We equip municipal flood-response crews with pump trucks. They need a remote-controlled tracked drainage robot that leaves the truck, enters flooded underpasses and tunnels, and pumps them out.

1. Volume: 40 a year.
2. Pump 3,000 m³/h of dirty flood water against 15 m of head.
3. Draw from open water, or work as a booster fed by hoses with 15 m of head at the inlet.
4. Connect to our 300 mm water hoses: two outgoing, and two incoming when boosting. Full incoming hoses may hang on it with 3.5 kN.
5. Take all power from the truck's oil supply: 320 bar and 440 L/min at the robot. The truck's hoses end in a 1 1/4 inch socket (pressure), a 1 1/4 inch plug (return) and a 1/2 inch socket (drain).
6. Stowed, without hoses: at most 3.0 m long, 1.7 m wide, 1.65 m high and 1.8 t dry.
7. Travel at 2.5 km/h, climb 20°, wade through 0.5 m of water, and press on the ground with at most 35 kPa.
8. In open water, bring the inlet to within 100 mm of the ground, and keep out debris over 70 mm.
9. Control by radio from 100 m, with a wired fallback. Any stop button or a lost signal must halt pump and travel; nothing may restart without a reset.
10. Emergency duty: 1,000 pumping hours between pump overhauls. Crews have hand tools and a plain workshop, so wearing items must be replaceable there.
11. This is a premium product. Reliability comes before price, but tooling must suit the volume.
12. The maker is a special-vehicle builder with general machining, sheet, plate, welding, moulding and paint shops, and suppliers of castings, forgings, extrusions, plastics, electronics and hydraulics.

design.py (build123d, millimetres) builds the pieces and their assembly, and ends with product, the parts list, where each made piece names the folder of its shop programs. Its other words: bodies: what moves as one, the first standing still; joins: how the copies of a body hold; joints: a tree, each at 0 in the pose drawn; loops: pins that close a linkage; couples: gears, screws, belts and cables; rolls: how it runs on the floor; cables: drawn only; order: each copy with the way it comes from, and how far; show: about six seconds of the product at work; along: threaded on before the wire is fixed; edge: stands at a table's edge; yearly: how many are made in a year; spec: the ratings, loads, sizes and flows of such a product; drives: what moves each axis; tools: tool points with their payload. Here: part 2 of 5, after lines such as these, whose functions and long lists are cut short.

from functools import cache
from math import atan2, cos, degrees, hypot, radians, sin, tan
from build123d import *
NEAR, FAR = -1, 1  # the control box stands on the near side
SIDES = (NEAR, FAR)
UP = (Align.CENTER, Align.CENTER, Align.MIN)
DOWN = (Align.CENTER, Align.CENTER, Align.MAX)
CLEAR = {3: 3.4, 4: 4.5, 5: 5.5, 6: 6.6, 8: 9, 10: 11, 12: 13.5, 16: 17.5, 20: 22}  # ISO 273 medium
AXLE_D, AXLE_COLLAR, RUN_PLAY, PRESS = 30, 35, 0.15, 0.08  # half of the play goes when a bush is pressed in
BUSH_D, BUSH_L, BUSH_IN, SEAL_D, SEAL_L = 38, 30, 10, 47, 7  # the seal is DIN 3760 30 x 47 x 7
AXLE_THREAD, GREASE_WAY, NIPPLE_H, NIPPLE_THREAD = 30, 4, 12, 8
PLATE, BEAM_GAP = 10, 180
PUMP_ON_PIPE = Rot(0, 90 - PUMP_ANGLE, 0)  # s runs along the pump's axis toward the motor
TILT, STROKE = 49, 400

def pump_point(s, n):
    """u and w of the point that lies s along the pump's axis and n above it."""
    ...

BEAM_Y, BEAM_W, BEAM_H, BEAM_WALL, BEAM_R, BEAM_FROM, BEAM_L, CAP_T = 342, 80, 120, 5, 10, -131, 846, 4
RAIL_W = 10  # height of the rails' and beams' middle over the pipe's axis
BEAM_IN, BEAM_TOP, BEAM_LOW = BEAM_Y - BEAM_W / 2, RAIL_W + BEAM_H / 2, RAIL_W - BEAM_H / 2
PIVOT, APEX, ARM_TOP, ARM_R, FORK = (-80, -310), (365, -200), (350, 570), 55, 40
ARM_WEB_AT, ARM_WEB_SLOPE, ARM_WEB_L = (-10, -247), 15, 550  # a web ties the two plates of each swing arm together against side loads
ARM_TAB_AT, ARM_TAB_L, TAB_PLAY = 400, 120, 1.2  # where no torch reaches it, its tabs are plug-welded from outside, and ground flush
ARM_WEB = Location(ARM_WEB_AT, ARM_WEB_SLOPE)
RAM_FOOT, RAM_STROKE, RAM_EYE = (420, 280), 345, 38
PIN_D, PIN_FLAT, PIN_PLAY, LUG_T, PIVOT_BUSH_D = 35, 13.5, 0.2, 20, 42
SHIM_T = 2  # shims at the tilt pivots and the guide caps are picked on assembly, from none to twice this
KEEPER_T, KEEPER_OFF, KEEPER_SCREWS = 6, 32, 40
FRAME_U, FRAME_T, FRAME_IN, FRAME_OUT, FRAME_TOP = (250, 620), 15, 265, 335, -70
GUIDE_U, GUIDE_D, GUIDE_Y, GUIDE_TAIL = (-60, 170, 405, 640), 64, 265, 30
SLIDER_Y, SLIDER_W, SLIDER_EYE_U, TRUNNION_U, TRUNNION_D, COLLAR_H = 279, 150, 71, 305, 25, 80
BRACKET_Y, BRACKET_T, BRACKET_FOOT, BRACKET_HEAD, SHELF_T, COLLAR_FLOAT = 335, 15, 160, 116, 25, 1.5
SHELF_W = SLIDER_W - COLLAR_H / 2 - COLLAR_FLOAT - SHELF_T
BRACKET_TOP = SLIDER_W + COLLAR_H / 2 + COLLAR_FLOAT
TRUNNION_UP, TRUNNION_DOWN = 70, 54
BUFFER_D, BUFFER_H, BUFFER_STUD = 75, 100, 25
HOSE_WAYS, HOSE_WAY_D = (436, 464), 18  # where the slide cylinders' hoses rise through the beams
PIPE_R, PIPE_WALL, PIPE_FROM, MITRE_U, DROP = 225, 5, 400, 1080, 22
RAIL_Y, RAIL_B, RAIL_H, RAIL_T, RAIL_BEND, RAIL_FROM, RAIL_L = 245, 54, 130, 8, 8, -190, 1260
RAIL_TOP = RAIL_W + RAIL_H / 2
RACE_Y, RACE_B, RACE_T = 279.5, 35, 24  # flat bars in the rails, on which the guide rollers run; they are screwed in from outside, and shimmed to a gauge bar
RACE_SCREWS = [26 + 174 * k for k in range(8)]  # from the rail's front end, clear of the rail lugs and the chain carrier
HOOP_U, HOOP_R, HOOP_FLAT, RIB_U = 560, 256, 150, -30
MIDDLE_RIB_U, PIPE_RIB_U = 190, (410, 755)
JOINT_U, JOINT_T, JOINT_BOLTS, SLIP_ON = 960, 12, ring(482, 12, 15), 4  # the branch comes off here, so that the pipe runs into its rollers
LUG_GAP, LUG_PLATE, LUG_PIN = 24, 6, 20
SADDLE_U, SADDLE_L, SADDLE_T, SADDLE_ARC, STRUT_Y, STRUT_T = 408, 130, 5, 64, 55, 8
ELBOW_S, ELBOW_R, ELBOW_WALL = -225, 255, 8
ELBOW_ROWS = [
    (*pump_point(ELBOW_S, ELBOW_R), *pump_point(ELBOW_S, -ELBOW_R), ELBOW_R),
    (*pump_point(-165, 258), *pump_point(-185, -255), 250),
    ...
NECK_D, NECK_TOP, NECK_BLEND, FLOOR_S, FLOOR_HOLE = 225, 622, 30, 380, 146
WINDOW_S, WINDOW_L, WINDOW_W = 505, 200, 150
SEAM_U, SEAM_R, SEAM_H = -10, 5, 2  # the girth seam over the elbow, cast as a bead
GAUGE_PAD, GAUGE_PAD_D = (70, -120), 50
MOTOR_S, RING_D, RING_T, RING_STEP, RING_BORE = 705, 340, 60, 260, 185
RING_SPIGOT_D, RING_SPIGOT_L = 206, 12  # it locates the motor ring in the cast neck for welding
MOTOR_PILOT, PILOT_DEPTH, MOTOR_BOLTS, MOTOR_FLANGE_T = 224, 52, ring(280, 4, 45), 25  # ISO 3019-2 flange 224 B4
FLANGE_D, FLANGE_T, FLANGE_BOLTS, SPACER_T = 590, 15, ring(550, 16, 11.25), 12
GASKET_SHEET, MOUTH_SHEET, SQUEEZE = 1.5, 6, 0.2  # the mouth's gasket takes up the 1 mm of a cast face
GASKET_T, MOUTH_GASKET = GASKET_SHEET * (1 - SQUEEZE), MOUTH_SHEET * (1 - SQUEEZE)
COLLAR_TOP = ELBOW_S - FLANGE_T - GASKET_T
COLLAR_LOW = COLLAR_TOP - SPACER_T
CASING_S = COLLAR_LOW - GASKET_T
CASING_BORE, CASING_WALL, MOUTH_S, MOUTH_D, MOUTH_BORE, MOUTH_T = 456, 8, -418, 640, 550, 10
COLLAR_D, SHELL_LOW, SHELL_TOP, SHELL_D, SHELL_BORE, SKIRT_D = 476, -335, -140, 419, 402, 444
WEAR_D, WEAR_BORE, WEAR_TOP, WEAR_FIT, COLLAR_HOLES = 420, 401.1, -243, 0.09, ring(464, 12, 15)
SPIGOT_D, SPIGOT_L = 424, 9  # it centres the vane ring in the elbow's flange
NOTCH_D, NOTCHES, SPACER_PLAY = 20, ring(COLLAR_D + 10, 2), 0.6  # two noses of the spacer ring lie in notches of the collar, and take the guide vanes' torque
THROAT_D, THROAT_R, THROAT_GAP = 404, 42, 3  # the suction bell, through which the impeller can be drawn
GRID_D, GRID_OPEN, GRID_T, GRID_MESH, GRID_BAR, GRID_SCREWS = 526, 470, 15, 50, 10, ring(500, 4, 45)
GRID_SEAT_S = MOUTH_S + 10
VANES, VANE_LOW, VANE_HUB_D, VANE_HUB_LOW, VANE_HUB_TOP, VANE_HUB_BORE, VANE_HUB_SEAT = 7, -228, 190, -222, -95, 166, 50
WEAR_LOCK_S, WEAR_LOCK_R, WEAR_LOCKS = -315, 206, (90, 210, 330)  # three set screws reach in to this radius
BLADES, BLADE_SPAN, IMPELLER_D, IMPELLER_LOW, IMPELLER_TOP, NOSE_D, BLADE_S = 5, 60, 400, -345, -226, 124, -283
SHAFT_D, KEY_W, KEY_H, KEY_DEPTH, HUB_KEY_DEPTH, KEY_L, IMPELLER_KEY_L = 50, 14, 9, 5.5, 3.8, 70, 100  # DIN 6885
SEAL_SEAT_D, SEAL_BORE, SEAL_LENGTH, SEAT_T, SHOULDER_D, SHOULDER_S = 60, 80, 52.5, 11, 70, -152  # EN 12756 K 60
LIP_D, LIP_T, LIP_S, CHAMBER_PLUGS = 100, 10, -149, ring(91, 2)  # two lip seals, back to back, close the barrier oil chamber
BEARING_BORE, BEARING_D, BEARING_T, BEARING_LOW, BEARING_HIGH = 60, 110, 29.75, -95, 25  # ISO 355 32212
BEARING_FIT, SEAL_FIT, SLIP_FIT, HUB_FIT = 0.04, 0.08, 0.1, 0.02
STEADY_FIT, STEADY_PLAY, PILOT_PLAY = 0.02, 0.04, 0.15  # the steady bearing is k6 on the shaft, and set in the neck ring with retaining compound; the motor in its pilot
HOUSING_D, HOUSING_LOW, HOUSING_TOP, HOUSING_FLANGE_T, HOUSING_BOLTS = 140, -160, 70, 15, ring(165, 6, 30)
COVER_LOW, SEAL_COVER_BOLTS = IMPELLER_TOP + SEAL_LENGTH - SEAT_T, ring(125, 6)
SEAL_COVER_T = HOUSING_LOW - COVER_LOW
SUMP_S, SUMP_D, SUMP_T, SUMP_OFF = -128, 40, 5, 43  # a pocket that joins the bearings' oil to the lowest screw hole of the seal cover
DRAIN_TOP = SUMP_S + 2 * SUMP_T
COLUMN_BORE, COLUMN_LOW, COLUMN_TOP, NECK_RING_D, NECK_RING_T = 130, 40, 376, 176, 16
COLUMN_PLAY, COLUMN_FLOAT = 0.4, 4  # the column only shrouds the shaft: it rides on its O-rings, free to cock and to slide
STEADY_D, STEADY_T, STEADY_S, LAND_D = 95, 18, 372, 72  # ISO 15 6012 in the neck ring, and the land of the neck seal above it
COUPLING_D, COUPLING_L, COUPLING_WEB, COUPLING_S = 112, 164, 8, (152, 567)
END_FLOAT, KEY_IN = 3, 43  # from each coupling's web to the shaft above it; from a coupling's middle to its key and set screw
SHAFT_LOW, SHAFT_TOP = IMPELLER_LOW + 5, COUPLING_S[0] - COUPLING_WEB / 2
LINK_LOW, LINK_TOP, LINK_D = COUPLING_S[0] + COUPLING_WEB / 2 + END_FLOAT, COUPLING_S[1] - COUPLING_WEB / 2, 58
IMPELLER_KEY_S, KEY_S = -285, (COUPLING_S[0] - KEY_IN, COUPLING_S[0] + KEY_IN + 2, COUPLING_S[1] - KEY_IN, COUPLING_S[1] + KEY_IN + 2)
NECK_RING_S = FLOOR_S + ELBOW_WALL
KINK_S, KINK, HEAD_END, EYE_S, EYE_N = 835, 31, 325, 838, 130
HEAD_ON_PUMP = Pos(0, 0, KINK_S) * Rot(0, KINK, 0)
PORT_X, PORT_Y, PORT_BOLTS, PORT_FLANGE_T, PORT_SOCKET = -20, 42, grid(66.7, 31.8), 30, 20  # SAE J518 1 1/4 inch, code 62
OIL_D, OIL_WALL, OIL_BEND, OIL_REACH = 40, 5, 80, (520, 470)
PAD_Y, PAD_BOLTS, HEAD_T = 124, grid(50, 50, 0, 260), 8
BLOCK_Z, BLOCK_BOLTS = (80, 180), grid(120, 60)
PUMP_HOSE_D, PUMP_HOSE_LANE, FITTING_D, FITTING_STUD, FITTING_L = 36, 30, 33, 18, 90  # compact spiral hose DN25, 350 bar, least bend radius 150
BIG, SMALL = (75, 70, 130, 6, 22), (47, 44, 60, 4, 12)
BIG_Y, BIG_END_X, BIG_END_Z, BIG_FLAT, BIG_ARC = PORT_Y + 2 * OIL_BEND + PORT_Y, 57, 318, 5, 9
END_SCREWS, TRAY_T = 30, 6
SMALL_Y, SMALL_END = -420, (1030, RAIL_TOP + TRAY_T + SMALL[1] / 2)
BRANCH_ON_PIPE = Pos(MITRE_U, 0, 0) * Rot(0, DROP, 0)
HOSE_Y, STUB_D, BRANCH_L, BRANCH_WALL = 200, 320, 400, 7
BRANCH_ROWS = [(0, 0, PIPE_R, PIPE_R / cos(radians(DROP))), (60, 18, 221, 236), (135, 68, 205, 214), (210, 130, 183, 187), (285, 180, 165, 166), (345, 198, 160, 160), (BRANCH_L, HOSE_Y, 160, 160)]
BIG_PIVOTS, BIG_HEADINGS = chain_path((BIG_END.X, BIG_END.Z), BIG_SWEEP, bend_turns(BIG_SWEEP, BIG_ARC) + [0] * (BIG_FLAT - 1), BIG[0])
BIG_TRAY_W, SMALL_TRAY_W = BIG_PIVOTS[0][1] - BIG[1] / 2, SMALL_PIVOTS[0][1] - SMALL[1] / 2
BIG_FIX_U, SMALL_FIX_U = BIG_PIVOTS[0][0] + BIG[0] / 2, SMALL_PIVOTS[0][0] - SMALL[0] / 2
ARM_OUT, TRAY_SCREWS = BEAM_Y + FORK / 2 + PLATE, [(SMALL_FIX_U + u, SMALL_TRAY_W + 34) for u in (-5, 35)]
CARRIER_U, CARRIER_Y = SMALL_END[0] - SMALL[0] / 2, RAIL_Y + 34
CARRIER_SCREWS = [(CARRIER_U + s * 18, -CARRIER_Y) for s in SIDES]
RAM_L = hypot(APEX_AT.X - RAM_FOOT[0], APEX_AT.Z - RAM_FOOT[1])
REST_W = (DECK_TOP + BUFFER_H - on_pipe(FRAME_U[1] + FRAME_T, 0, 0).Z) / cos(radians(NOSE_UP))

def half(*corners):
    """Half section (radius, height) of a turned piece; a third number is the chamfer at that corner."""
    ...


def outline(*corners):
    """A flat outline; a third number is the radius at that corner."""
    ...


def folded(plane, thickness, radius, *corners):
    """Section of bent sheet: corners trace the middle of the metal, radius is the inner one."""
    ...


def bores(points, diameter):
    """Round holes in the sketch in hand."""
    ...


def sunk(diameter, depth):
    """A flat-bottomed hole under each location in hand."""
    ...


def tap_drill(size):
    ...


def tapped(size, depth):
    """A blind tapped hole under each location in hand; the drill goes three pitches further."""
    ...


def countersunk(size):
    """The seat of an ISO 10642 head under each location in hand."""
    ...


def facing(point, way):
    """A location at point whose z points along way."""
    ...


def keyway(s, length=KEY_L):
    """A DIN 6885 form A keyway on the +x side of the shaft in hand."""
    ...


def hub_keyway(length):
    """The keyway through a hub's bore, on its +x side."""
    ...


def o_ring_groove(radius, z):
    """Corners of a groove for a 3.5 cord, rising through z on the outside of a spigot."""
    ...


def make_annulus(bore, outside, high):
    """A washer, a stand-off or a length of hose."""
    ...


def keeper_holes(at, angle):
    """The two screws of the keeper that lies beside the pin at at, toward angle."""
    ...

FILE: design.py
@cache
def make_buffer():
    with BuildPart() as part:  # rubber buffer on a stud
        revolve(half((0, -BUFFER_STUD), (6, -BUFFER_STUD), (6, 0), (BUFFER_D / 2, 0), (BUFFER_D / 2, 10), (BUFFER_D / 2 - 12, BUFFER_H, 4), (0, BUFFER_H)), Axis.Z)
    return part.part


# ---------------------------------------------------------------- cradle


@cache
def make_cradle_beam():
    with BuildPart() as part:
        with BuildSketch(Plane.YZ.offset(BEAM_FROM)):
            RectangleRounded(BEAM_W, BEAM_H, BEAM_R)
            RectangleRounded(BEAM_W - 2 * BEAM_WALL, BEAM_H - 2 * BEAM_WALL, BEAM_R - BEAM_WALL, mode=Mode.SUBTRACT)
        extrude(amount=BEAM_L)
        with Locations(*[facing((u, BEAM_W / 2, 0), (0, 1, 0)) for u in GUIDE_U]):
            sunk(GUIDE_TAIL, BEAM_W)  # drilled in line through the welded cradle; the guide pins are welded into both walls, and ground flush
        with Locations(*[(u, 0, BEAM_H / 2) for u in HOSE_WAYS]):
            sunk(HOSE_WAY_D, BEAM_H)
    return part.part


@cache
def make_grommet(bore, hole, wall):
    r = hole / 2
    with BuildPart() as part:
        revolve(half((bore / 2, -wall - 2), (r + 1, -wall - 2, 0.8), (r + 1, -wall), (r, -wall), (r, 0), (r + 3, 0), (r + 3, 2, 1), (bore / 2, 2)), Axis.Z)
    return part.part


@cache
def make_beam_cap():
    with BuildPart() as part:
        with BuildSketch():
            RectangleRounded(BEAM_W - 3, BEAM_H - 3, BEAM_R - 1.5)
        extrude(amount=CAP_T)
    return part.part


ARM_KEEPERS = keeper_holes(PIVOT, 14) + keeper_holes(APEX, 194)


@cache
def make_swing_arm():
    (pu, pw), (au, aw) = PIVOT, APEX
    with BuildPart() as part:
        with BuildSketch():
            with Locations(PIVOT, APEX):
                Circle(ARM_R)
            add(outline((pu + 14, pw - 53), (au + 18, aw - 52), (au + 38, aw - 39), (ARM_TOP[1], BEAM_LOW - 25, 20), (ARM_TOP[1], BEAM_LOW), (ARM_TOP[0], BEAM_LOW), (au - 80, aw + 65, 80), (pu - 14, pw + 53)))
            bores([PIVOT, APEX], PIN_D)
            bores(ARM_KEEPERS + TRAY_SCREWS, 8)
            with Locations(ARM_WEB * Pos(ARM_TAB_AT, 0)):
                Rectangle(ARM_TAB_L + TAB_PLAY, PLATE + TAB_PLAY, mode=Mode.SUBTRACT)
        extrude(amount=PLATE)
    return part.part


@cache
def make_arm_web():
    with BuildPart() as part:
        with BuildSketch():
            Rectangle(ARM_WEB_L, FORK, align=(Align.MIN, Align.CENTER))
            with Locations((ARM_TAB_AT, 0)):
                Rectangle(ARM_TAB_L, FORK + PLATE)
        extrude(amount=PLATE)
    return part.part


def cradle_frame(*right):
    with BuildPart() as part:
        with BuildSketch():
            add(outline(*right, *[(-y, *rest) for y, *rest in reversed(right)]))
            Circle(FRAME_IN, mode=Mode.SUBTRACT)
        extrude(amount=FRAME_T)
    return part.part


@cache
def make_front_frame():
    y = BEAM_Y - FORK / 2 - PLATE
    return cradle_frame((120, -FRAME_OUT, 40), (y, -262), (y, -165))


@cache
def make_rear_frame():
    y = BEAM_Y + 25
    return cradle_frame((90, REST_W, 40), (245, -235, 60), (y, BEAM_LOW - 35, 15), (y, BEAM_LOW), (BEAM_IN + 4, BEAM_LOW), (BEAM_IN + 4, FRAME_TOP))


PIN_IN, PIN_OUT = -FORK / 2 - PLATE - 2, FORK / 2 + PLATE + KEEPER_T + 6
PIN_SLOT, PIN_SLOT_W = FORK / 2 + PLATE + KEEPER_T / 2, KEEPER_T + 0.6


@cache
def make_pivot_pin():
    r = (PIN_D - RUN_PLAY) / 2
    with BuildPart() as part:
        revolve(half((0, PIN_IN), (r, PIN_IN, 1.5), (r, PIN_OUT, 1), (0, PIN_OUT)), Axis.Z)
        with Locations((PIN_FLAT, 0, PIN_SLOT)):
            Box(PIN_D, PIN_D, PIN_SLOT_W, align=(Align.MIN, Align.CENTER, Align.CENTER), mode=Mode.SUBTRACT)  # the keeper holds it here, endwise and against turning
        with Locations((0, 0, PIN_OUT)):
            sunk(6, NIPPLE_THREAD)
            sunk(tap_drill(6), PIN_OUT + GREASE_WAY)
        with Locations(facing((0, PIN_D / 2, 0), (0, 1, 0))):
            sunk(GREASE_WAY, PIN_D / 2)
    return part.part


@cache
def make_keeper():
    with BuildPart() as part:
        with BuildSketch():
            with Locations((PIN_FLAT + 0.2, 0)):
                RectangleRounded(32, KEEPER_SCREWS + 26, 4, align=(Align.MIN, Align.CENTER))
            bores(keeper_holes((0, 0), 0), CLEAR[8])
        extrude(amount=KEEPER_T)
    return part.part


@cache
def make_pivot_bush():
    r, flange, shank = (PIVOT_BUSH_D + PRESS) / 2, (FORK - LUG_T) / 2 - SHIM_T - 0.3, LUG_T / 2 - 1
    with BuildPart() as part:
        revolve(half((PIN_D / 2, -shank), (r, -shank, 0.8), (r, 0), (27, 0), (27, flange, 0.8), (PIN_D / 2, flange, 0.8)), Axis.Z)
    return part.part


def eye(outside, bore, width):
    """A cylinder's eye about y, at the location in hand."""
    Cylinder(outside / 2, width, rotation=(90, 0, 0))
    Cylinder(bore / 2, width, rotation=(90, 0, 0), mode=Mode.SUBTRACT)


RAM_PISTON, RAM_GLAND = 75, 485


@cache
def make_ram_barrel():
    room = RAM_PISTON + 35 + RAM_STROKE
    with BuildPart() as part:
        revolve(half((0, 22), (17, 22), (17, 55), (38, 55, 6), (38, RAM_GLAND, 4), (17.55, RAM_GLAND), (17.55, room), (31.5, room), (31.5, RAM_PISTON), (0, RAM_PISTON)), Axis.Z)
        eye(64, PIN_D, RAM_EYE)
        with Locations((56, 0, 130)):
            Box(42, 50, 90)  # load-holding valve
    return part.part


@cache
def make_ram_rod():
    with BuildPart() as part:
        revolve(half((0, RAM_PISTON), (31.45, RAM_PISTON), (31.45, RAM_PISTON + 35), (17.5, RAM_PISTON + 35), (17.5, RAM_L - 22), (0, RAM_L - 22)), Axis.Z)
        with Locations((0, 0, RAM_L)):
            eye(64, PIN_D, RAM_EYE)
    return part.part


GUIDE_SEAT = BEAM_IN - GUIDE_Y  # from a guide roller's inner face to the beam


@cache
def make_guide_pin():
    r, tail, end = (AXLE_D - RUN_PLAY) / 2, (GUIDE_TAIL - 0.1) / 2, GUIDE_SEAT + BEAM_W
    with BuildPart() as part:
        revolve(half((0, -0.5), (r, -0.5, 0.8), (r, BUSH_L + 0.3), (20, BUSH_L + 0.3), (20, GUIDE_SEAT), (tail, GUIDE_SEAT), (tail, end), (0, end)), Axis.Z)
        with Locations(facing((0, 0, -0.5), (0, 0, -1))):
            tapped(8, 16)
    return part.part


@cache
def make_guide_roller(stock=0):
    bore = BUSH_D / 2 - stock
    with BuildPart() as part:  # with stock in the bore, which is ground
        revolve(half((bore, 0, 0.8 + stock), (GUIDE_D / 2, 0, 2), (GUIDE_D / 2, BUSH_L, 2), (bore, BUSH_L, 0.8 + stock)), Axis.Z)
    return part.part


GUIDE_CAP_D, GUIDE_CAP_T, GUIDE_CAP_SEAT = 48, GUIDE_Y - 0.5 - SHIM_T - RAIL_Y - RAIL_T - 1, 4


@cache
def make_guide_cap():
    with BuildPart() as part:
        revolve(half((4.5, 0), (GUIDE_CAP_D / 2, 0, 0.5), (GUIDE_CAP_D / 2, GUIDE_CAP_T, 2), (7.5, GUIDE_CAP_T), (7.5, GUIDE_CAP_SEAT), (4.5, GUIDE_CAP_SEAT)), Axis.Z)
    return part.part


@cache
def make_guide_shim():
    return make_annulus(CLEAR[8], GUIDE_CAP_D, SHIM_T)


@cache
def make_trunnion_bracket():
    top = BRACKET_TOP + BRACKET_T
    with BuildPart() as part:
        with BuildSketch():
            add(outline((-BRACKET_FOOT / 2, BEAM_TOP), (BRACKET_FOOT / 2, BEAM_TOP), (BRACKET_HEAD / 2, top, 8), (-BRACKET_HEAD / 2, top, 8)))
            bores([(0, SHELF_W + SHELF_T / 2)], CLEAR[16])
        extrude(amount=BRACKET_T)
    return part.part


def trunnion_bearing(width):
    """The outline of the plates above and below a slide cylinder's collar."""
    with BuildSketch() as plan:
        with Locations((0, SLIDER_Y)):
            Circle(28)
        add(outline((-28, SLIDER_Y), (28, SLIDER_Y), (width / 2, BRACKET_Y), (-width / 2, BRACKET_Y)))
        bores([(0, SLIDER_Y)], TRUNNION_D)
    return plan.sketch


@cache
def make_trunnion_cap():
    with BuildPart() as part:
        extrude(trunnion_bearing(BRACKET_HEAD - 12), BRACKET_T)
    return part.part


@cache
def make_trunnion_shelf():
    with BuildPart() as part:
        extrude(trunnion_bearing(BRACKET_HEAD), SHELF_T)
        with Locations(facing((0, BRACKET_Y, SHELF_T / 2), (0, 1, 0))):
            tapped(16, 28)
    return part.part


SLIDER_PISTON = 700 - TRUNNION_U  # the piston's front face when the pipe is drawn in


@cache
def make_slider_barrel():
    start, end, front = 205 - TRUNNION_U, SLIDER_PISTON + 50, SLIDER_PISTON - STROKE
    with BuildPart() as part:  # z runs to the rear, -x is up
        revolve(half((0, end), (31.5, end, 4), (31.5, start + 60), (35, start + 60), (35, start + 18, 2), (27, start + 18), (27, start, 3), (0, start)), Axis.Z)
        Box(COLLAR_H, 70, 70)
        with Locations(facing((-TRUNNION_UP, 0, 0), (1, 0, 0))):
            Cylinder(TRUNNION_D / 2 - 0.04, TRUNNION_UP + TRUNNION_DOWN, align=UP)
        with Locations((-42, 0, -78)):
            Box(36, 30, 26)  # rod-side port
        with Locations((-54, 0, 270)):
            Box(50, 56, 130)  # lock valve
        with Locations((-39, 0, 140)):
            Cylinder(7, 140)  # feed pipe
        with Locations((-33, 0, 72)):
            Box(26, 18, 18)
        revolve(half((0, start), (14.05, start), (14.05, front), (25, front), (25, SLIDER_PISTON + 35), (0, SLIDER_PISTON + 35)), Axis.Z, mode=Mode.SUBTRACT)
    return part.part


@cache
def make_slider_rod():
    tip = SLIDER_EYE_U - TRUNNION_U
    with BuildPart() as part:
        revolve(half((0, tip + 14), (10.5, tip + 14), (10.5, tip + 40), (18, tip + 40, 2), (18, tip + 66, 2), (14, tip + 66), (14, SLIDER_PISTON), (24.95, SLIDER_PISTON), (24.95, SLIDER_PISTON + 35), (0, SLIDER_PISTON + 35)), Axis.Z)
        with Locations((0, 0, tip)):
            eye(46, LUG_PIN, LUG_GAP - 1)
    return part.part


@cache
def make_big_tray():
    t, y, start = TRAY_T, BEAM_Y + 22, BIG_FIX_U - 75
    top, foot, end = BIG_TRAY_W - t / 2, BEAM_FROM + BEAM_L - 5, BIG_PIVOTS[BIG_FLAT][0]
    with BuildPart() as part:
        extrude(folded(Plane.YZ.offset(start - 80), t, 9, (y, BEAM_TOP), (y, top), (BIG_Y - 75, top)), end - start + 80, dir=(1, 0, 0))
        extrude(Plane.XZ * outline((foot, BEAM_TOP), (end, BEAM_TOP), (end, top - 45), (foot, BEAM_TOP + 30)), 2 * y, both=True, mode=Mode.SUBTRACT)
        with Locations(*[(BIG_FIX_U, BIG_Y + s * END_SCREWS / 2, BIG_TRAY_W) for s in SIDES]):
            sunk(CLEAR[6], t)
    return part.part


@cache
def make_small_tray():
    t = TRAY_T
    y, w = -ARM_OUT - t / 2, SMALL_TRAY_W - t / 2
    with BuildPart() as part:
        extrude(folded(Plane.YZ.offset(SMALL_FIX_U - 20), t, 9, (y, SMALL_TRAY_W + 48), (y, w), (SMALL_Y - SMALL[2] / 2, w)), 70, dir=(1, 0, 0))
        with Locations(*[(SMALL_FIX_U, SMALL_Y + s * END_SCREWS / 2, SMALL_TRAY_W) for s in SIDES]):
            sunk(CLEAR[6], t)
        with Locations(*[facing((u, -ARM_OUT, w), (0, 1, 0)) for u, w in TRAY_SCREWS]):
            sunk(CLEAR[8], t)
    return part.part


def chain_link(size, bar, tapped_bars, own_pivots):
    """A drag chain's link from its pivot at the origin to the next along x."""
    pitch, high, wide, cheek, pivot = size
    with BuildPart() as part:
        with BuildSketch():
            Circle(high / 2)
            Rectangle(pitch / 2, high, align=(Align.MIN, Align.CENTER))
            Circle(pivot / 2 + 0.1 * own_pivots, mode=Mode.SUBTRACT)
        extrude(amount=wide / 2, both=True)
        Box(pitch - 2, high, wide - 2 * cheek, mode=Mode.SUBTRACT)
        with BuildSketch():
            with Locations((pitch, 0)):
                Circle(high / 2)
                Rectangle(pitch / 2 + 1, high, align=(Align.MAX, Align.CENTER))
        extrude(amount=wide / 2 - cheek - 0.25, both=True)
        with Locations((pitch, 0)):
            Cylinder(pivot / 2 + 0.1 * (not own_pivots), wide + 1, mode=Mode.ADD if own_pivots else Mode.SUBTRACT)
        Box(4 * pitch, 2 * high, wide - 4 * cheek, mode=Mode.SUBTRACT)
        with Locations(*[(pitch / 2, s * (high - bar) / 2) for s in SIDES]):
            Box(pitch * 0.36, bar, wide - 4 * cheek)
        with Locations(*[(pitch / 2 + pitch * 0.09, s * (high - bar) / 2) for s in SIDES]):
            Box(pitch * 0.18, bar, wide - 3 * cheek)
        if tapped_bars:
            with Locations(*[(pitch / 2, 0, s * END_SCREWS / 2) for s in SIDES]):
                Cylinder(3, high, rotation=(90, 0, 0), mode=Mode.SUBTRACT)
    return part.part


@cache
def make_big_link():
    return chain_link(BIG, 6, False, False)


@cache
def make_big_end():
    return chain_link(BIG, 10, True, False)


@cache
def make_small_link():
    return chain_link(SMALL, 4, False, True)


@cache
def make_small_end():
    return chain_link(SMALL, 8, True, True)


@cache
def make_chain_pivot():
    with BuildPart() as part:
        revolve(half((0, -2 * BIG[3]), (BIG[4] / 2, -2 * BIG[3]), (BIG[4] / 2, 1, 0.8), (3, 1), (3, -2), (0, -2)), Axis.Z)
    return part.part


# ---------------------------------------------------------------- pipe and pump


@cache
def elbow_skin(wall):
    with BuildPart() as skin:
        for u0, w0, u1, w1, half_width in ELBOW_ROWS:
            top, low = Vector(u0, 0, w0), Vector(u1, 0, w1)
            with BuildSketch(Plane((top + low) / 2, x_dir=low - top, z_dir=(low - top).cross(Vector(0, 1, 0)))):
                Ellipse((top - low).length / 2 - wall, half_width - wall)
        loft()
    return skin.part


@cache
def elbow_body(wall):
    """The elbow with its bearing tube blended in, wall inside its outer face."""
    with BuildPart() as body:
        add(elbow_skin(wall))
        with Locations(PUMP_ON_PIPE):
            Cylinder(NECK_D / 2 - wall, NECK_TOP, align=UP)
        fillet([e for e in body.edges(Select.NEW) if e.geom_type == GeomType.BSPLINE and e.center().Z > 100], NECK_BLEND + wall)
    return body.part


def on_seam(turn, under=0):
    """A point of the girth seam, that many degrees from the top and that far under the skin."""
    ray = Axis((SEAM_U, 0, 0), (0, sin(radians(turn)), cos(radians(turn))))
    return max((p for p, _ in elbow_skin(0).find_intersection_points(ray)), key=ray.direction.dot) - ray.direction * under


@cache
def elbow_outside():
    with BuildPart() as body:
        add(elbow_body(0))
        with BuildLine() as seam:
            Spline(*[on_seam(turn, SEAM_R - SEAM_H) for turn in range(-96, 97, 16)])
        with BuildSketch(Plane(seam.line @ 0, x_dir=(1, 0, 0), z_dir=seam.line % 0)):
            Circle(SEAM_R)
        sweep(path=seam.wire())
        with Locations(facing((GAUGE_PAD[0], ELBOW_R, GAUGE_PAD[1]), (0, 1, 0))):
            Cone(GAUGE_PAD_D / 2 + 6, GAUGE_PAD_D / 2, 70, align=DOWN)
    return body.part


def elbow_windows(reach):
    with BuildPart() as windows:
        with BuildSketch(Plane(PUMP_ON_PIPE * Pos(0, 0, WINDOW_S) * Rot(90, 0, 0))):
            RectangleRounded(WINDOW_W, WINDOW_L, 14)
        extrude(amount=reach, both=True)
    return windows.part


@cache
def elbow_room():
    """The waterway and, above the floor of the bearing tube, the dry room of the coupling."""
    with BuildPart() as room:
        add(elbow_body(ELBOW_WALL))
        with Locations(PUMP_ON_PIPE):
            with Locations((0, 0, FLOOR_S)):
                Cylinder(NECK_D / 2 - 1, 70, align=UP, mode=Mode.SUBTRACT)
                Cylinder(FLOOR_HOLE / 2, ELBOW_WALL, align=UP)
            with Locations((0, 0, FLOOR_S + ELBOW_WALL)):
                Cylinder(NECK_D / 2 - ELBOW_WALL, 70 - ELBOW_WALL, align=UP)
    return room.part


@cache
def make_elbow():
    with BuildPart() as part:
        add(elbow_outside())
        add(elbow_room(), mode=Mode.SUBTRACT)
        add(elbow_windows(NECK_D), mode=Mode.SUBTRACT)
    return part.part


@cache
def make_pipe():
    with BuildPart() as part:
        with BuildSketch(Plane.YZ.offset(PIPE_FROM)):
            Circle(PIPE_R)
            Circle(PIPE_R - PIPE_WALL, mode=Mode.SUBTRACT)
        extrude(amount=JOINT_U - SLIP_ON - PIPE_FROM)
    return part.part


SPOOL_FROM = JOINT_U + GASKET_T + SLIP_ON


@cache
def make_spool():
    with BuildPart() as part:
        with BuildSketch(Plane.YZ.offset(SPOOL_FROM)):
            Circle(PIPE_R)
            Circle(PIPE_R - PIPE_WALL, mode=Mode.SUBTRACT)
        extrude(amount=MITRE_U - SPOOL_FROM + PIPE_R)
        split(bisect_by=Plane(BRANCH_ON_PIPE * Rot(0, 90, 0)), keep=Keep.BOTTOM)
    return part.part


@cache
def branch_body(wall):
    """Both legs of the outlet branch, wall inside their outer face."""
    with BuildPart() as body:
        for k, (x, y, half_width, half_height) in enumerate(BRANCH_ROWS):
            before, after = BRANCH_ROWS[max(k - 1, 0)], BRANCH_ROWS[min(k + 1, len(BRANCH_ROWS) - 1)]
            lean = (after[1] - before[1]) / (after[0] - before[0]) * (0 < k < len(BRANCH_ROWS) - 2)
            with BuildSketch(Plane((x, y, 0), x_dir=(0, 0, 1), z_dir=(1, 0, 0))):
                Ellipse(half_height - wall, half_width - wall * hypot(1, lean))
        loft()
        split(bisect_by=Plane.XZ, keep=Keep.BOTTOM)
        mirror(about=Plane.XZ)
    return body.part


@cache
def make_branch():
    with BuildPart() as part:
        add(branch_body(0))
        add(branch_body(BRANCH_WALL), mode=Mode.SUBTRACT)
    return part.part


def pipe_ring(thickness, flats, bolt=0, carries_rails=False):
    """A ring on the pipe, with flats toward the rails."""
    with BuildPart() as part:
        with BuildSketch():
            Circle(HOOP_R)
            Rectangle(2 * flats, 2 * HOOP_R + 2, mode=Mode.INTERSECT)
            if carries_rails:
                with Locations((0, RAIL_W)):
                    Rectangle(2 * flats, HOOP_FLAT + 30)
            Circle(PIPE_R + 0.15, mode=Mode.SUBTRACT)
            if bolt:
                bores(JOINT_BOLTS, bolt)
        extrude(amount=thickness)
    return part.part


@cache
def make_hoop():
    return pipe_ring(PLATE, RAIL_Y, carries_rails=True)


@cache
def make_pipe_flange():
    return pipe_ring(JOINT_T, RAIL_Y, CLEAR[8], True)


@cache
def make_spool_flange():
    return pipe_ring(JOINT_T, RAIL_Y - 0.5, 8)


@cache
def make_spool_gasket():
    return pipe_ring(GASKET_SHEET, RAIL_Y - 0.5, CLEAR[8])


RIB_W = (RAIL_W - HOOP_FLAT / 2, RAIL_W, RAIL_W + HOOP_FLAT / 2)


def rib(flank):
    """A plate between a rail and the flank of the elbow or the pipe, whose y is given at the three heights."""
    with BuildPart() as part:
        with BuildSketch():
            with BuildLine():
                ThreePointArc(*zip(flank, RIB_W))
                Polyline((flank[0], RIB_W[0]), (RAIL_Y, RIB_W[0]), (RAIL_Y, RIB_W[2]), (flank[2], RIB_W[2]))
            make_face()
        extrude(amount=PLATE, dir=(0, 0, 1))
    return part.part


def elbow_flank(start):
    return [max(p.Y for u in (start, start + PLATE) for p, _ in elbow_skin(0).find_intersection_points(Axis((u, 0, w), (0, 1, 0)))) + 0.15 for w in RIB_W]


@cache
def make_rail_rib():
    return rib(elbow_flank(RIB_U))


@cache
def make_middle_rib():
    return rib(elbow_flank(MIDDLE_RIB_U))


@cache
def make_pipe_rib():
    return rib([((PIPE_R + 0.15) ** 2 - w**2) ** 0.5 for w in RIB_W])


@cache
def make_rail():
    y, w = RAIL_T / 2, (RAIL_H - RAIL_T) / 2
    with BuildPart() as part:
        extrude(folded(Plane.YZ.offset(RAIL_FROM), RAIL_T, RAIL_BEND, (RAIL_B, -w), (y, -w), (y, w), (RAIL_B, w)), RAIL_L, dir=(1, 0, 0))
        with Locations(*[(u, CARRIER_Y - RAIL_Y, -RAIL_H / 2 + RAIL_T) for u, _ in CARRIER_SCREWS]):
            sunk(5, RAIL_T)  # for the chain carrier
        with Locations(*[facing((RAIL_FROM + x, RACE_Y - RAIL_Y, s * RAIL_H / 2), (0, 0, s)) for s in SIDES for x in RACE_SCREWS]):
            sunk(CLEAR[8], RAIL_T)
            countersunk(8)
    return part.part


@cache
def make_rail_race():
    with BuildPart() as part:
        Box(RAIL_L, RACE_B, RACE_T, align=(Align.MIN, Align.CENTER, Align.CENTER))
        with Locations(*[(x, 0, RACE_T / 2) for x in RACE_SCREWS]):
            tapped(8, 13)
    return part.part


@cache
def make_rail_lug():
    with BuildPart() as part:
        with BuildSketch():
            Circle(32)
            add(outline((-42, RAIL_TOP - SLIDER_W), (42, RAIL_TOP - SLIDER_W), (31.7, 4), (-31.7, 4)))
            Circle((LUG_PIN + PIN_PLAY) / 2, mode=Mode.SUBTRACT)
        extrude(amount=LUG_PLATE)
    return part.part


LUG_SPAN = LUG_GAP / 2 + LUG_PLATE


@cache
def make_lug_pin():
    r, end = (LUG_PIN - RUN_PLAY) / 2, LUG_SPAN + 0.3
    with BuildPart() as part:
        revolve(half((0, -LUG_SPAN - 4), (14, -LUG_SPAN - 4, 1), (14, -LUG_SPAN), (r, -LUG_SPAN), (r, end, 1), (0, end)), Axis.Z)
        with Locations((0, 0, end)):
            tapped(8, 16)
    return part.part


@cache
def make_saddle():
    with BuildPart() as part:
        with BuildSketch(Plane.XZ):
            with Locations((0, PIPE_R + 0.1)):
                Rectangle(SADDLE_L, SADDLE_T, align=Align.MIN)
        revolve(axis=Axis.X, revolution_arc=SADDLE_ARC)
    return part.part


@cache
def make_strut():
    foot = ((PIPE_R + 0.1 + SADDLE_T) ** 2 - STRUT_Y**2) ** 0.5 + 0.1
    n = -((NECK_D / 2) ** 2 - STRUT_Y**2) ** 0.5 + 0.03
    with BuildPart() as part:
        extrude(outline((SADDLE_U + 10, foot), (SADDLE_U + 80, foot), pump_point(560, n), pump_point(490, n)), STRUT_T)
    return part.part


def flange(bore, bolt, thickness):
    with BuildPart() as part:
        with BuildSketch():
            Circle(FLANGE_D / 2)
            Circle(bore / 2, mode=Mode.SUBTRACT)
            bores(FLANGE_BOLTS, bolt)
        extrude(amount=thickness)
    return part.part

@cache
def make_elbow_flange():
    with BuildPart() as part:  # its bore, the neck ring's seats and the motor's pilot are cut in line after welding
        add(flange(SPIGOT_D + SLIP_FIT, 12, FLANGE_T))
        chamfer(part.edges().group_by(Axis.Z)[0].filter_by(lambda e: abs(2 * e.radius - SPIGOT_D) < 1), 1)
    return part.part


@cache
def make_spacer_ring():
    with BuildPart() as part:
        add(flange(COLLAR_D + SPACER_PLAY, CLEAR[12], SPACER_T))
        with Locations(*NOTCHES):
            Cylinder((NOTCH_D - SPACER_PLAY) / 2, SPACER_T, align=UP)
    return part.part


@cache
def make_casing_flange():
    return flange(CASING_BORE, CLEAR[12], FLANGE_T)


@cache
def make_flange_gasket():
    return flange(CASING_BORE, CLEAR[12], GASKET_SHEET)


BELL_TOP = CASING_S - FLANGE_T


def bell_line(wall):
    """Three points (radius, s) on the casing's bell, wall inside its outer face."""
    top, low = CASING_BORE / 2 + CASING_WALL, MOUTH_BORE / 2 + CASING_WALL
    return (top - wall, BELL_TOP), (top + 12 - wall, (BELL_TOP + MOUTH_S) / 2), (low - wall, MOUTH_S)


def bell_body(wall):
    with BuildPart() as body:
        with BuildSketch(Plane.XZ):
            with BuildLine():
                ThreePointArc(*bell_line(wall))
                Polyline(bell_line(wall)[0], (0, BELL_TOP), (0, MOUTH_S), bell_line(wall)[2])
            make_face()
        revolve(axis=Axis.Z)
    return body.part


MOUTH_TAPER, MOUTH_LIP = tan(radians(15)), MOUTH_S + MOUTH_T - 3


@cache
def casing_outside():
    r = MOUTH_D / 2
    with BuildPart() as body:
        add(bell_body(0))
        revolve(half((0, MOUTH_S), (r - 0.5, MOUTH_S), (r, MOUTH_LIP), (r - 20, MOUTH_LIP + 20 * MOUTH_TAPER), (r - 50, MOUTH_S + 13), (0, MOUTH_S + 13)), Axis.Z)
        for s, reach, thickness in ((MOUTH_S + 10, 298, 11), (BELL_TOP, 252, 5.5)):  # a rib above and below
            with BuildSketch(Plane.XY.offset(s)):
                Rectangle(2 * reach, thickness)
        loft()
    return body.part


@cache
def casing_room():
    """The casing's inside, less the suction bell that leads the water into the wear ring."""
    r, seat, lip, wall = THROAT_D / 2, GRID_SEAT_S, SHELL_LOW - THROAT_GAP, CASING_WALL
    with BuildPart() as room:
        add(bell_body(wall))
        with BuildSketch(Plane.XZ):
            add(outline((r, lip), (r + 1.5, seat, THROAT_R), (MOUTH_D / 2, seat), (MOUTH_D / 2, seat + wall), (r + wall + 2.5, seat + wall, THROAT_R - wall), (r + wall, lip)))
        revolve(axis=Axis.Z, mode=Mode.SUBTRACT)
    return room.part


@cache
def make_casing():
    with BuildPart() as part:
        add(casing_outside())
        add(casing_room(), mode=Mode.SUBTRACT)
        with Locations(*[facing((x, y, GRID_SEAT_S), (0, 0, -1)) for x, y in GRID_SCREWS]):
            sunk(8, CASING_WALL)
    return part.part


@cache
def make_inlet_grid():
    pitch = GRID_MESH + GRID_BAR
    with BuildSketch() as mesh:
        with GridLocations(pitch, pitch, 9, 9):
            RectangleRounded(GRID_MESH, GRID_MESH, 5)
        Circle(GRID_OPEN / 2, mode=Mode.INTERSECT)
    with BuildPart() as part:  # it keeps feet, timber and stones from the impeller when the manifold is off, and bears the pump's suction when it clogs
        with BuildSketch():
            Circle(GRID_D / 2)
            add(mesh.faces().filter_by(lambda f: f.area > 500), mode=Mode.SUBTRACT)
            bores(GRID_SCREWS, CLEAR[8])
        extrude(amount=GRID_T)
    return part.part


def foil(radius, start, crest, end, thickness):
    """A cambered vane section on the plane that touches a cylinder of that radius; its points are (round, along the axis)."""
    a, b, c = Vector(*start), Vector(*crest), Vector(*end)
    side = (c - a).normalized().rotate(Axis.Z, 90)
    with BuildSketch(Plane.YZ.offset(radius)) as section:
        with BuildLine():
            ThreePointArc(a + side * 3, b + side * thickness / 2, c + side * 3)
            Line(c + side * 3, c - side * 3)
            ThreePointArc(c - side * 3, b - side * thickness / 2, a - side * 3)
            Line(a - side * 3, a + side * 3)
        make_face()
    return section.sketch


VANE_ROWS = [(75, (20, VANE_LOW + 12), (-2, -185), (-10, SHELL_TOP - 8), 10), (140, (24, VANE_LOW + 10), (-2, -186), (-12, SHELL_TOP - 8), 10), (215, (28, VANE_LOW + 8), (-2, -187), (-14, SHELL_TOP - 8), 10)]
# Impeller blade: radius, rise from the leading to the trailing edge, camber, thickness along the axis.
# At 1500 rpm and 3000 m3/h it meets the water within 2 degrees, takes 1050 Nm and gives 15 m of head.
BLADE_ROWS = [(55, 96, 34, 26), (130, 87, 27, 17), (205, 72, 13, 10)]


def guide_vane():
    with BuildPart() as body:
        loft([foil(*row) for row in VANE_ROWS])
        Cylinder(SHELL_BORE / 2 + 4, 2000, mode=Mode.INTERSECT)
    return body.part


def impeller_blade(tip):
    """Lofted through radial sections from the leading edge on, and trimmed round at the radius tip."""
    with BuildPart() as body:
        for along, full in ((0, 0.6), (0.25, 0.9), (0.5, 1), (0.75, 0.9), (1, 0.6)):
            faces = [[(r, BLADE_S + rise * (along - 0.5) + camber * along * (along - 1) + s * full * t / 2) for r, rise, camber, t in BLADE_ROWS] for s in SIDES]
            with BuildSketch(Plane.XZ.rotated((0, 0, BLADE_SPAN * (along - 0.5)))):
                with BuildLine():
                    for face in faces:
                        Spline(*face)
                    for k in (0, -1):
                        Line(faces[0][k], faces[1][k])
                make_face()
        loft()
        Cylinder(tip, 2000, mode=Mode.INTERSECT)
    return body.part


@cache
def vane_ring_body(stock):
    """The guide-vane ring, with stock on the faces that are machined."""
    vane = guide_vane()
    hub_step, collar = VANE_HUB_TOP - VANE_HUB_SEAT, COLLAR_D / 2 + stock
    spigot = [(SPIGOT_D / 2 + 0.8 * stock, COLLAR_TOP + stock), (SPIGOT_D / 2 + 0.7 * stock, COLLAR_TOP + SPIGOT_L - stock), (SPIGOT_D / 2 - 0.8, COLLAR_TOP + SPIGOT_L + 2)]
    with BuildPart() as body:
        revolve(half((WEAR_D / 2 - stock, SHELL_LOW), (SKIRT_D / 2 - 4, SHELL_LOW), (SKIRT_D / 2 - 1, COLLAR_LOW - 4), (SKIRT_D / 2 - 1, COLLAR_LOW - stock), (collar, COLLAR_LOW - stock), (collar, COLLAR_TOP + stock), *spigot, (SHELL_D / 2, SHELL_TOP), (SHELL_BORE / 2, SHELL_TOP), (SHELL_BORE / 2, WEAR_TOP - stock), (WEAR_D / 2 - stock, WEAR_TOP - stock)), Axis.Z)
        with PolarLocations(0, VANES):
            add(vane)
        with Locations((0, 0, VANE_HUB_LOW)):
            Cylinder(VANE_HUB_D / 2, VANE_HUB_TOP - VANE_HUB_LOW + stock, align=UP)
        revolve(half((0, VANE_HUB_LOW), (VANE_HUB_BORE / 2, VANE_HUB_LOW), (VANE_HUB_BORE / 2, hub_step - 13), (HOUSING_D / 2 - stock, hub_step + stock), (HOUSING_D / 2 - stock, VANE_HUB_TOP + stock), (0, VANE_HUB_TOP + stock)), Axis.Z, mode=Mode.SUBTRACT)
    return body.part


def wear_locks(radius):
    """Where the wear ring's set screws pass that radius; their z points outward."""
    return [Rot(0, 0, a) * Pos(radius, 0, WEAR_LOCK_S) * Rot(0, 90, 0) for a in WEAR_LOCKS]


@cache
def make_vane_ring():
    with BuildPart() as part:
        add(vane_ring_body(0))
        with Locations(*[(x, y, VANE_HUB_TOP) for x, y in HOUSING_BOLTS]):
            tapped(10, 20)
        with Locations(*[(x, y, COLLAR_LOW) for x, y in COLLAR_HOLES]):
            Cylinder(CLEAR[5] / 2, SPACER_T, align=UP, mode=Mode.SUBTRACT)  # they hold the ring on the mill's table
        with Locations(*[(x, y, COLLAR_TOP) for x, y in NOTCHES]):
            sunk(NOTCH_D, SPACER_T)
        with Locations(*wear_locks(SKIRT_D / 2)):
            sunk(8, SKIRT_D / 2 - WEAR_LOCK_R)
    return part.part


@cache
def make_wear_ring():
    with BuildPart() as part:
        revolve(half((WEAR_BORE / 2, SHELL_LOW), ((WEAR_D + WEAR_FIT) / 2, SHELL_LOW), ((WEAR_D + WEAR_FIT) / 2, WEAR_TOP, 1), (WEAR_BORE / 2, WEAR_TOP)), Axis.Z)
        with Locations(*wear_locks(SKIRT_D / 2)):
            sunk(8.2, SKIRT_D / 2 - WEAR_LOCK_R)
    return part.part


@cache
def impeller_body(stock):
    """The impeller without its bore, with stock on the faces that are machined."""
    one = impeller_blade(IMPELLER_D / 2 + stock)
    r, low, top = VANE_HUB_D / 2, IMPELLER_LOW - stock, IMPELLER_TOP + stock
    with BuildPart() as body:
        revolve(half((0, low), (NOSE_D / 2, low), (NOSE_D / 2, IMPELLER_LOW + 14), (r - 12, -308), (r, -270), (r, top), (0, top)), Axis.Z)
        with PolarLocations(0, BLADES):
            add(one)
        revolve(half((44, top), (48, -305, 8), (r - 24, -300, 5), (r - 13, -270), (r - 11, top)), Axis.Z, mode=Mode.SUBTRACT)
    return body.part


@cache
def make_impeller():
    with BuildPart() as part:  # balanced to G6.3 on a mandrel, by grinding inside the hub's rim
        add(impeller_body(0))
        with Locations((0, 0, IMPELLER_LOW)):
            Cylinder(SHAFT_D / 2, IMPELLER_TOP - IMPELLER_LOW, align=UP, mode=Mode.SUBTRACT)
            hub_keyway(IMPELLER_TOP - IMPELLER_LOW)
    return part.part


NOSE_H, NOSE_SEAT = 40, 20


@cache
def make_nose():
    r = NOSE_D / 2 - 0.5
    with BuildPart() as part:
        with BuildSketch(Plane.XZ):
            with BuildLine():
                Polyline((20, NOSE_H), (13, NOSE_H), (13, NOSE_SEAT), (CLEAR[16] / 2, NOSE_SEAT), (CLEAR[16] / 2, 0), (r, 0), (r, 8))
                RadiusArc((20, NOSE_H), (r, 8), 52)
            make_face()
        revolve(axis=Axis.Z)
    return part.part


NUT_S, NUT_T, THREAD_END = BEARING_HIGH + BEARING_T, 11, COUPLING_S[0] - COUPLING_L / 2
THREAD_S = NUT_S - 2


@cache
def make_pump_shaft():
    r, seat, tight, cone = SHAFT_D / 2, BEARING_BORE / 2, (BEARING_BORE + BEARING_FIT) / 2, BEARING_LOW - BEARING_T
    with BuildPart() as part:
        revolve(half((0, SHAFT_LOW), (r - HUB_FIT / 2, SHAFT_LOW, 1.5), (r - HUB_FIT / 2, IMPELLER_TOP), (SEAL_SEAT_D / 2, IMPELLER_TOP, 1), (SEAL_SEAT_D / 2, SHOULDER_S), (SHOULDER_D / 2, SHOULDER_S, 2), (SHOULDER_D / 2, cone), (tight, cone), (tight, cone + 30), (seat, cone + 31), (seat, THREAD_END, 1.5), (r, THREAD_END), (r, SHAFT_TOP, 1.5), (0, SHAFT_TOP)), Axis.Z)
        keyway(IMPELLER_KEY_S, IMPELLER_KEY_L)
        keyway(KEY_S[0])
        with Locations(facing((0, 0, SHAFT_LOW), (0, 0, -1))):
            tapped(16, 32)
    return part.part


@cache
def make_drive_shaft(stock=0):
    """With stock on the steady bearing's seat and the seal's land, which are ground."""
    r, low, high = SHAFT_D / 2, COUPLING_S[0] + COUPLING_L / 2 + END_FLOAT, COUPLING_S[1] - COUPLING_L / 2
    seat, land, shoulder = (BEARING_BORE + STEADY_FIT) / 2 + stock, LAND_D / 2 + stock, STEADY_S + STEADY_T
    with BuildPart() as part:
        revolve(half((0, LINK_LOW), (r, LINK_LOW, 1.5), (r, low), (LINK_D / 2, low, 2), (LINK_D / 2, STEADY_S - 4), (seat, STEADY_S - 1 + 3 * stock), (seat, shoulder), (land, shoulder, 1 + stock), (land, high, 2 + stock), (r, high), (r, LINK_TOP, 1.5), (0, LINK_TOP)), Axis.Z)
        for s in KEY_S[1:3]:
            keyway(s)
    return part.part


@cache
def make_shaft_coupling():
    r, end, web = COUPLING_D / 2, COUPLING_L / 2, COUPLING_WEB / 2
    seam = [(r, 30 - end), (r - 2, 30 - end), (r - 2, 34 - end), (r, 34 - end)]
    with BuildPart() as part:
        revolve(half((0, -end), (38, -end, 1), (38, 7 - end), (r, 7 - end, 3), *seam, (r, end - 7, 3), (38, end - 7), (38, end, 1), (0, end)), Axis.Z)
        with Locations((0, 0, web), (0, 0, -end)):
            Cylinder(SHAFT_D / 2 + 0.02, end - web, align=UP, mode=Mode.SUBTRACT)
            hub_keyway(end - web)
        with Locations(facing((r, 0, -KEY_IN), (1, 0, 0))):
            sunk(8, r - SHAFT_D / 2)
    return part.part


@cache
def make_bearing_cone():
    with BuildPart() as part:  # with its rollers; its back face is at z = 0
        revolve(half((BEARING_BORE / 2, 0, 1), (41, 0), (51.5, 4), (45.5, 26), (38, 28), (BEARING_BORE / 2, 28, 1)), Axis.Z)
    return part.part


@cache
def make_bearing_cup():
    with BuildPart() as part:
        revolve(half((51.05, 5.75), (BEARING_D / 2, 5.75), (BEARING_D / 2, BEARING_T, 1), (44.5, BEARING_T)), Axis.Z)
    return part.part


@cache
def make_locknut():
    with BuildPart() as part:  # KM12, self-locking
        revolve(half((BEARING_BORE / 2, 0), (36.5, 0), (40, 2.5), (40, NUT_T), (BEARING_BORE / 2, NUT_T)), Axis.Z)
        with PolarLocations(40, 4):
            Box(6, 7, 3 * NUT_T, mode=Mode.SUBTRACT)
    return part.part


HOUSING_FLANGE_D, HOUSING_BORE, HOUSING_GROOVE_S = 188, 100, COLUMN_LOW + 16
COLUMN_SPIGOT = (COLUMN_BORE - COLUMN_PLAY) / 2


@cache
def make_bearing_housing():
    r, seat, spigot, top = (HOUSING_D - SLIP_FIT) / 2, (BEARING_D - BEARING_FIT) / 2, COLUMN_SPIGOT, VANE_HUB_TOP + HOUSING_FLANGE_T
    with BuildPart() as part:
        revolve(half((seat, HOUSING_LOW, 1.5), (r, HOUSING_LOW, 1), (r, VANE_HUB_TOP), (HOUSING_FLANGE_D / 2, VANE_HUB_TOP, 1), (HOUSING_FLANGE_D / 2, top, 1), (r, top), (r, COLUMN_LOW), (spigot, COLUMN_LOW), *o_ring_groove(spigot, HOUSING_GROOVE_S), (spigot, HOUSING_TOP, 1.5), (seat, HOUSING_TOP, 1), (seat, BEARING_HIGH), (HOUSING_BORE / 2, BEARING_HIGH), (HOUSING_BORE / 2, BEARING_LOW), (seat, BEARING_LOW)), Axis.Z)
        with Locations(*[(x, y, top) for x, y in HOUSING_BOLTS]):
            sunk(CLEAR[10], HOUSING_FLANGE_T)
        with Locations(*[facing((x, y, HOUSING_LOW), (0, 0, -1)) for x, y in SEAL_COVER_BOLTS]):
            tapped(6, 14)
        with Locations((SUMP_OFF, 0, SUMP_S)):
            Cylinder(SUMP_D / 2, SUMP_T, align=UP, mode=Mode.SUBTRACT)
        with Locations((*SEAL_COVER_BOLTS[0], DRAIN_TOP)):
            sunk(tap_drill(6), DRAIN_TOP - HOUSING_LOW)
    return part.part


COVER_GROOVE_S, CHAMBER_S = HOUSING_LOW + 6.5, COVER_LOW + SEAT_T + 4


@cache
def make_seal_cover():
    """The chamber behind the face seal holds 90 cm3 of barrier oil. Its fill and drain plugs are reached from the mouth, with grid and impeller off."""
    r, spigot, top, chamber = HOUSING_D / 2 - 0.5, BEARING_D / 2 - 0.07, LIP_S + 2 * LIP_T + 1, LIP_D / 2 - 1
    with BuildPart() as part:  # seats of an EN 12756 seal and two DIN 3760 seals
        revolve(half((SEAL_BORE / 2, COVER_LOW, 1.5), (r, COVER_LOW, 1), (r, HOUSING_LOW), (spigot, HOUSING_LOW), *o_ring_groove(spigot, COVER_GROOVE_S), (spigot, top, 1), (LIP_D / 2, top, 1), (LIP_D / 2, LIP_S), (chamber, LIP_S), (chamber, CHAMBER_S), (36, CHAMBER_S), (36, COVER_LOW + SEAT_T), (SEAL_BORE / 2, COVER_LOW + SEAT_T)), Axis.Z)
        with Locations(*[(x, y, HOUSING_LOW) for x, y in SEAL_COVER_BOLTS]):
            sunk(CLEAR[6], SEAL_COVER_T)
        with Locations(*[(x, y, CHAMBER_S) for x, y in CHAMBER_PLUGS]):
            sunk(6, CHAMBER_S - COVER_LOW)
    return part.part


@cache
def make_seal_seat():
    bore, r = SEAL_SEAT_D / 2 + 1, (SEAL_BORE + SEAL_FIT) / 2
    with BuildPart() as part:
        revolve(half((bore, -2), (37.5, -2), (37.5, 0), (r, 0), (r, SEAT_T), (bore, SEAT_T)), Axis.Z)
    return part.part


@cache
def make_seal_head():
    r, top = (SEAL_SEAT_D - SEAL_FIT) / 2, COVER_LOW - 2 - IMPELLER_TOP
    coils = [(x, 4 + 6 * k + dz) for k in range(3) for x, dz in ((35, 0), (39, 1), (39, 4), (35, 5))]
    with BuildPart() as part:
        revolve(half((r, 0), (39, 0), (39, 3), *coils, (39, 22), (39, top - 3), (36, top - 3), (36, top), (32, top), (32, top - 8), (r, top - 8)), Axis.Z)
    return part.part


@cache
def make_column():
    r, bore = HOUSING_D / 2, COLUMN_BORE / 2
    with BuildPart() as part:
        revolve(half((bore, COLUMN_LOW, 1.5), (r, COLUMN_LOW, 0.5), (r, COLUMN_TOP, 0.5), (bore, COLUMN_TOP, 1.5), (bore, COLUMN_TOP - 32), (bore - 2.5, COLUMN_TOP - 35), (bore - 2.5, COLUMN_LOW + 35), (bore, COLUMN_LOW + 32)), Axis.Z)
    return part.part


NECK_GROOVE_S, NECK_RING_TOP, VENT_R = COLUMN_TOP - 14, NECK_RING_S + NECK_RING_T, 56.5


@cache
def make_neck_ring(stock=0):
    """With stock in the seats of the steady bearing and the seal, which are bored after welding."""
    spigot, low, shoulder = COLUMN_SPIGOT, COLUMN_TOP - 26, COLUMN_TOP + COLUMN_FLOAT
    seal, seat, step = LIP_D / 2 - stock, (STEADY_D + STEADY_PLAY) / 2 - stock, NECK_RING_TOP - LIP_T + stock
    with BuildPart() as part:
        revolve(half((42, low, 1), (spigot, low, 2), *o_ring_groove(spigot, NECK_GROOVE_S), (spigot, shoulder), (FLOOR_HOLE / 2 - 1, shoulder), (FLOOR_HOLE / 2 - 1, NECK_RING_S), (NECK_RING_D / 2, NECK_RING_S), (NECK_RING_D / 2, NECK_RING_TOP, 1), (seal, NECK_RING_TOP, 1), (seal, step), (seat, step), (seat, STEADY_S + stock), (42, STEADY_S + stock)), Axis.Z)
        with Locations((-VENT_R, 0, NECK_RING_TOP)):
            sunk(8, 14)  # the oil of the bearings and the lower coupling is filled in here, through a window of the neck
            sunk(tap_drill(8), NECK_RING_TOP - low)
    return part.part


@cache
def make_motor_ring(stock=0):
    """With stock on the face and in the pilot, which are cut after welding."""
    low, r, face, pilot = MOTOR_S - RING_T, RING_D / 2, MOTOR_S + stock, (MOTOR_PILOT + PILOT_PLAY) / 2 - stock
    with BuildPart() as part:
        revolve(half((RING_BORE / 2, NECK_TOP - RING_SPIGOT_L), (RING_SPIGOT_D / 2, NECK_TOP - RING_SPIGOT_L, 1), (RING_SPIGOT_D / 2, NECK_TOP), (RING_STEP / 2, NECK_TOP, 3), (RING_STEP / 2, low), (r, low, 3), (r, face, 2 + stock), (pilot, face, 1.5), (pilot, MOTOR_S - PILOT_DEPTH), (RING_BORE / 2, MOTOR_S - PILOT_DEPTH)), Axis.Z)
        with Locations(*[(x, y, face) for x, y in MOTOR_BOLTS]):
            tapped(20, 36)
    return part.part


PORT_SCREWS = [(PORT_X + x, s * PORT_Y + y) for s in SIDES for x, y in PORT_BOLTS]


@cache
def make_motor_case():
    top = MOTOR_S + MOTOR_FLANGE_T
    barrel = revolve(half((0, 0), (113, 0), (110, 110), (111, 205), (122, 215, 4), (122, 268, 10), (104, 272), (104, HEAD_END, 5), (0, HEAD_END)), Axis.Z)
    with BuildPart() as part:
        with BuildSketch(Plane.XY.offset(MOTOR_S)):
            RectangleRounded(262, 262, 48)
            bores(MOTOR_BOLTS, CLEAR[20])
        extrude(amount=MOTOR_FLANGE_T)
        revolve(half((0, MOTOR_S - 50), (MOTOR_PILOT / 2, MOTOR_S - 50, 2), (MOTOR_PILOT / 2, top), (122, top), (122, top + 45), (114, KINK_S), (0, KINK_S)), Axis.Z)
        with Locations((0, 0, KINK_S)):
            Sphere(115)
        with Locations(facing((-EYE_N, 0, EYE_S), (-1, 0, 0))):
            Cone(42, 30, 40, align=DOWN)
            sunk(24, 40)
        with Locations(facing((0, -126, 790), (0, -1, 0)), facing((-128, -20, 765), (-1, 0, 0))):
            Cylinder(15, 20, align=DOWN)  # flushing and drain plugs
        with Locations(HEAD_ON_PUMP):
            add(barrel)
            with Locations((0, PAD_Y - 20, 260)):
                Box(84, 40, 84)
            with Locations((PORT_X, 0, HEAD_END)):
                Box(100, 166, 40, align=DOWN)
            with Locations(*[facing((x, PAD_Y, z), (0, 1, 0)) for x, z in PAD_BOLTS]):
                sunk(10, 22)
            with Locations(*[(x, y, HEAD_END) for x, y in PORT_SCREWS]):
                sunk(12, 26)
            with Locations(*[(PORT_X, s * PORT_Y, HEAD_END) for s in SIDES]):
                sunk(OIL_D - 2 * OIL_WALL, 30)
        with Locations((0, 0, MOTOR_S - 50)):
            Cylinder(30.05, 110, align=UP, mode=Mode.SUBTRACT)
        with Locations((0, 0, MOTOR_S + 40)):
            Cylinder(45.05, 20, align=UP, mode=Mode.SUBTRACT)
    return part.part


@cache
def make_motor_shaft():
    low = COUPLING_S[1] + COUPLING_WEB / 2 + END_FLOAT
    with BuildPart() as part:
        revolve(half((0, low), (SHAFT_D / 2, low, 1.5), (SHAFT_D / 2, MOTOR_S - 53), (30, MOTOR_S - 53), (30, MOTOR_S + 40.1), (45, MOTOR_S + 40.1), (45, MOTOR_S + 59.9), (0, MOTOR_S + 59.9)), Axis.Z)
        keyway(KEY_S[3])
    return part.part


@cache
def make_lifting_eye():
    with BuildPart() as part:  # DIN 580 M24
        revolve(half((0, -36), (12, -36, 1), (12, 0), (25, 0), (25, 8), (18, 22), (0, 22)), Axis.Z)
        with Locations((0, 0, 48)):
            Torus(35, 10, rotation=(90, 0, 0))
    return part.part


@cache
def make_port_flange():
    with BuildPart() as part:
        with BuildSketch():
            RectangleRounded(95, 62, 16)
            Circle(30)
            bores(PORT_BOLTS, CLEAR[12])
            Circle(OIL_D / 2 - OIL_WALL, mode=Mode.SUBTRACT)
        extrude(amount=PORT_FLANGE_T)
        with Locations((0, 0, PORT_FLANGE_T)):
            sunk(OIL_D + 0.4, PORT_SOCKET)
    return part.part


OIL_START, OIL_END = HEAD_END + PORT_FLANGE_T - PORT_SOCKET, BLOCK_Z[1] + PORT_FLANGE_T - PORT_SOCKET


def oil_pipe(side, reach):
    """From the motor's port on that side, round behind its head, to the valve block."""
    y0, y1 = side * PORT_Y, BIG_Y - side * PORT_Y
    with BuildPart() as part:
        with BuildLine(Plane.YZ.offset(PORT_X)) as path:
            Line((y0, OIL_START), (y0, reach - OIL_BEND))
            RadiusArc((y0, reach - OIL_BEND), (y0 + OIL_BEND, reach), OIL_BEND)
            if y1 - y0 > 2 * OIL_BEND:
                Line((y0 + OIL_BEND, reach), (y1 - OIL_BEND, reach))
            RadiusArc((y1 - OIL_BEND, reach), (y1, reach - OIL_BEND), OIL_BEND)
            Line((y1, reach - OIL_BEND), (y1, OIL_END))
        with BuildSketch(Plane((PORT_X, y0, OIL_START))):
            Circle(OIL_D / 2)
            Circle(OIL_D / 2 - OIL_WALL, mode=Mode.SUBTRACT)
        sweep(path=path.wire())
    return part.part


@cache
def make_pressure_pipe():
    return oil_pipe(NEAR, OIL_REACH[0])


@cache
def make_return_pipe():
    return oil_pipe(FAR, OIL_REACH[1])


BLOCK_SCREWS = [(BIG_Y + y, sum(BLOCK_Z) / 2 + z) for y, z in BLOCK_BOLTS]
BIG_END_SCREWS = [(BIG_Y + s * END_SCREWS / 2, BIG_END_Z + BIG[0] / 2) for s in SIDES]
HOSE_PORTS = [(BIG_END_X, BIG_Y + s * PUMP_HOSE_LANE, BLOCK_Z[1]) for s in SIDES]
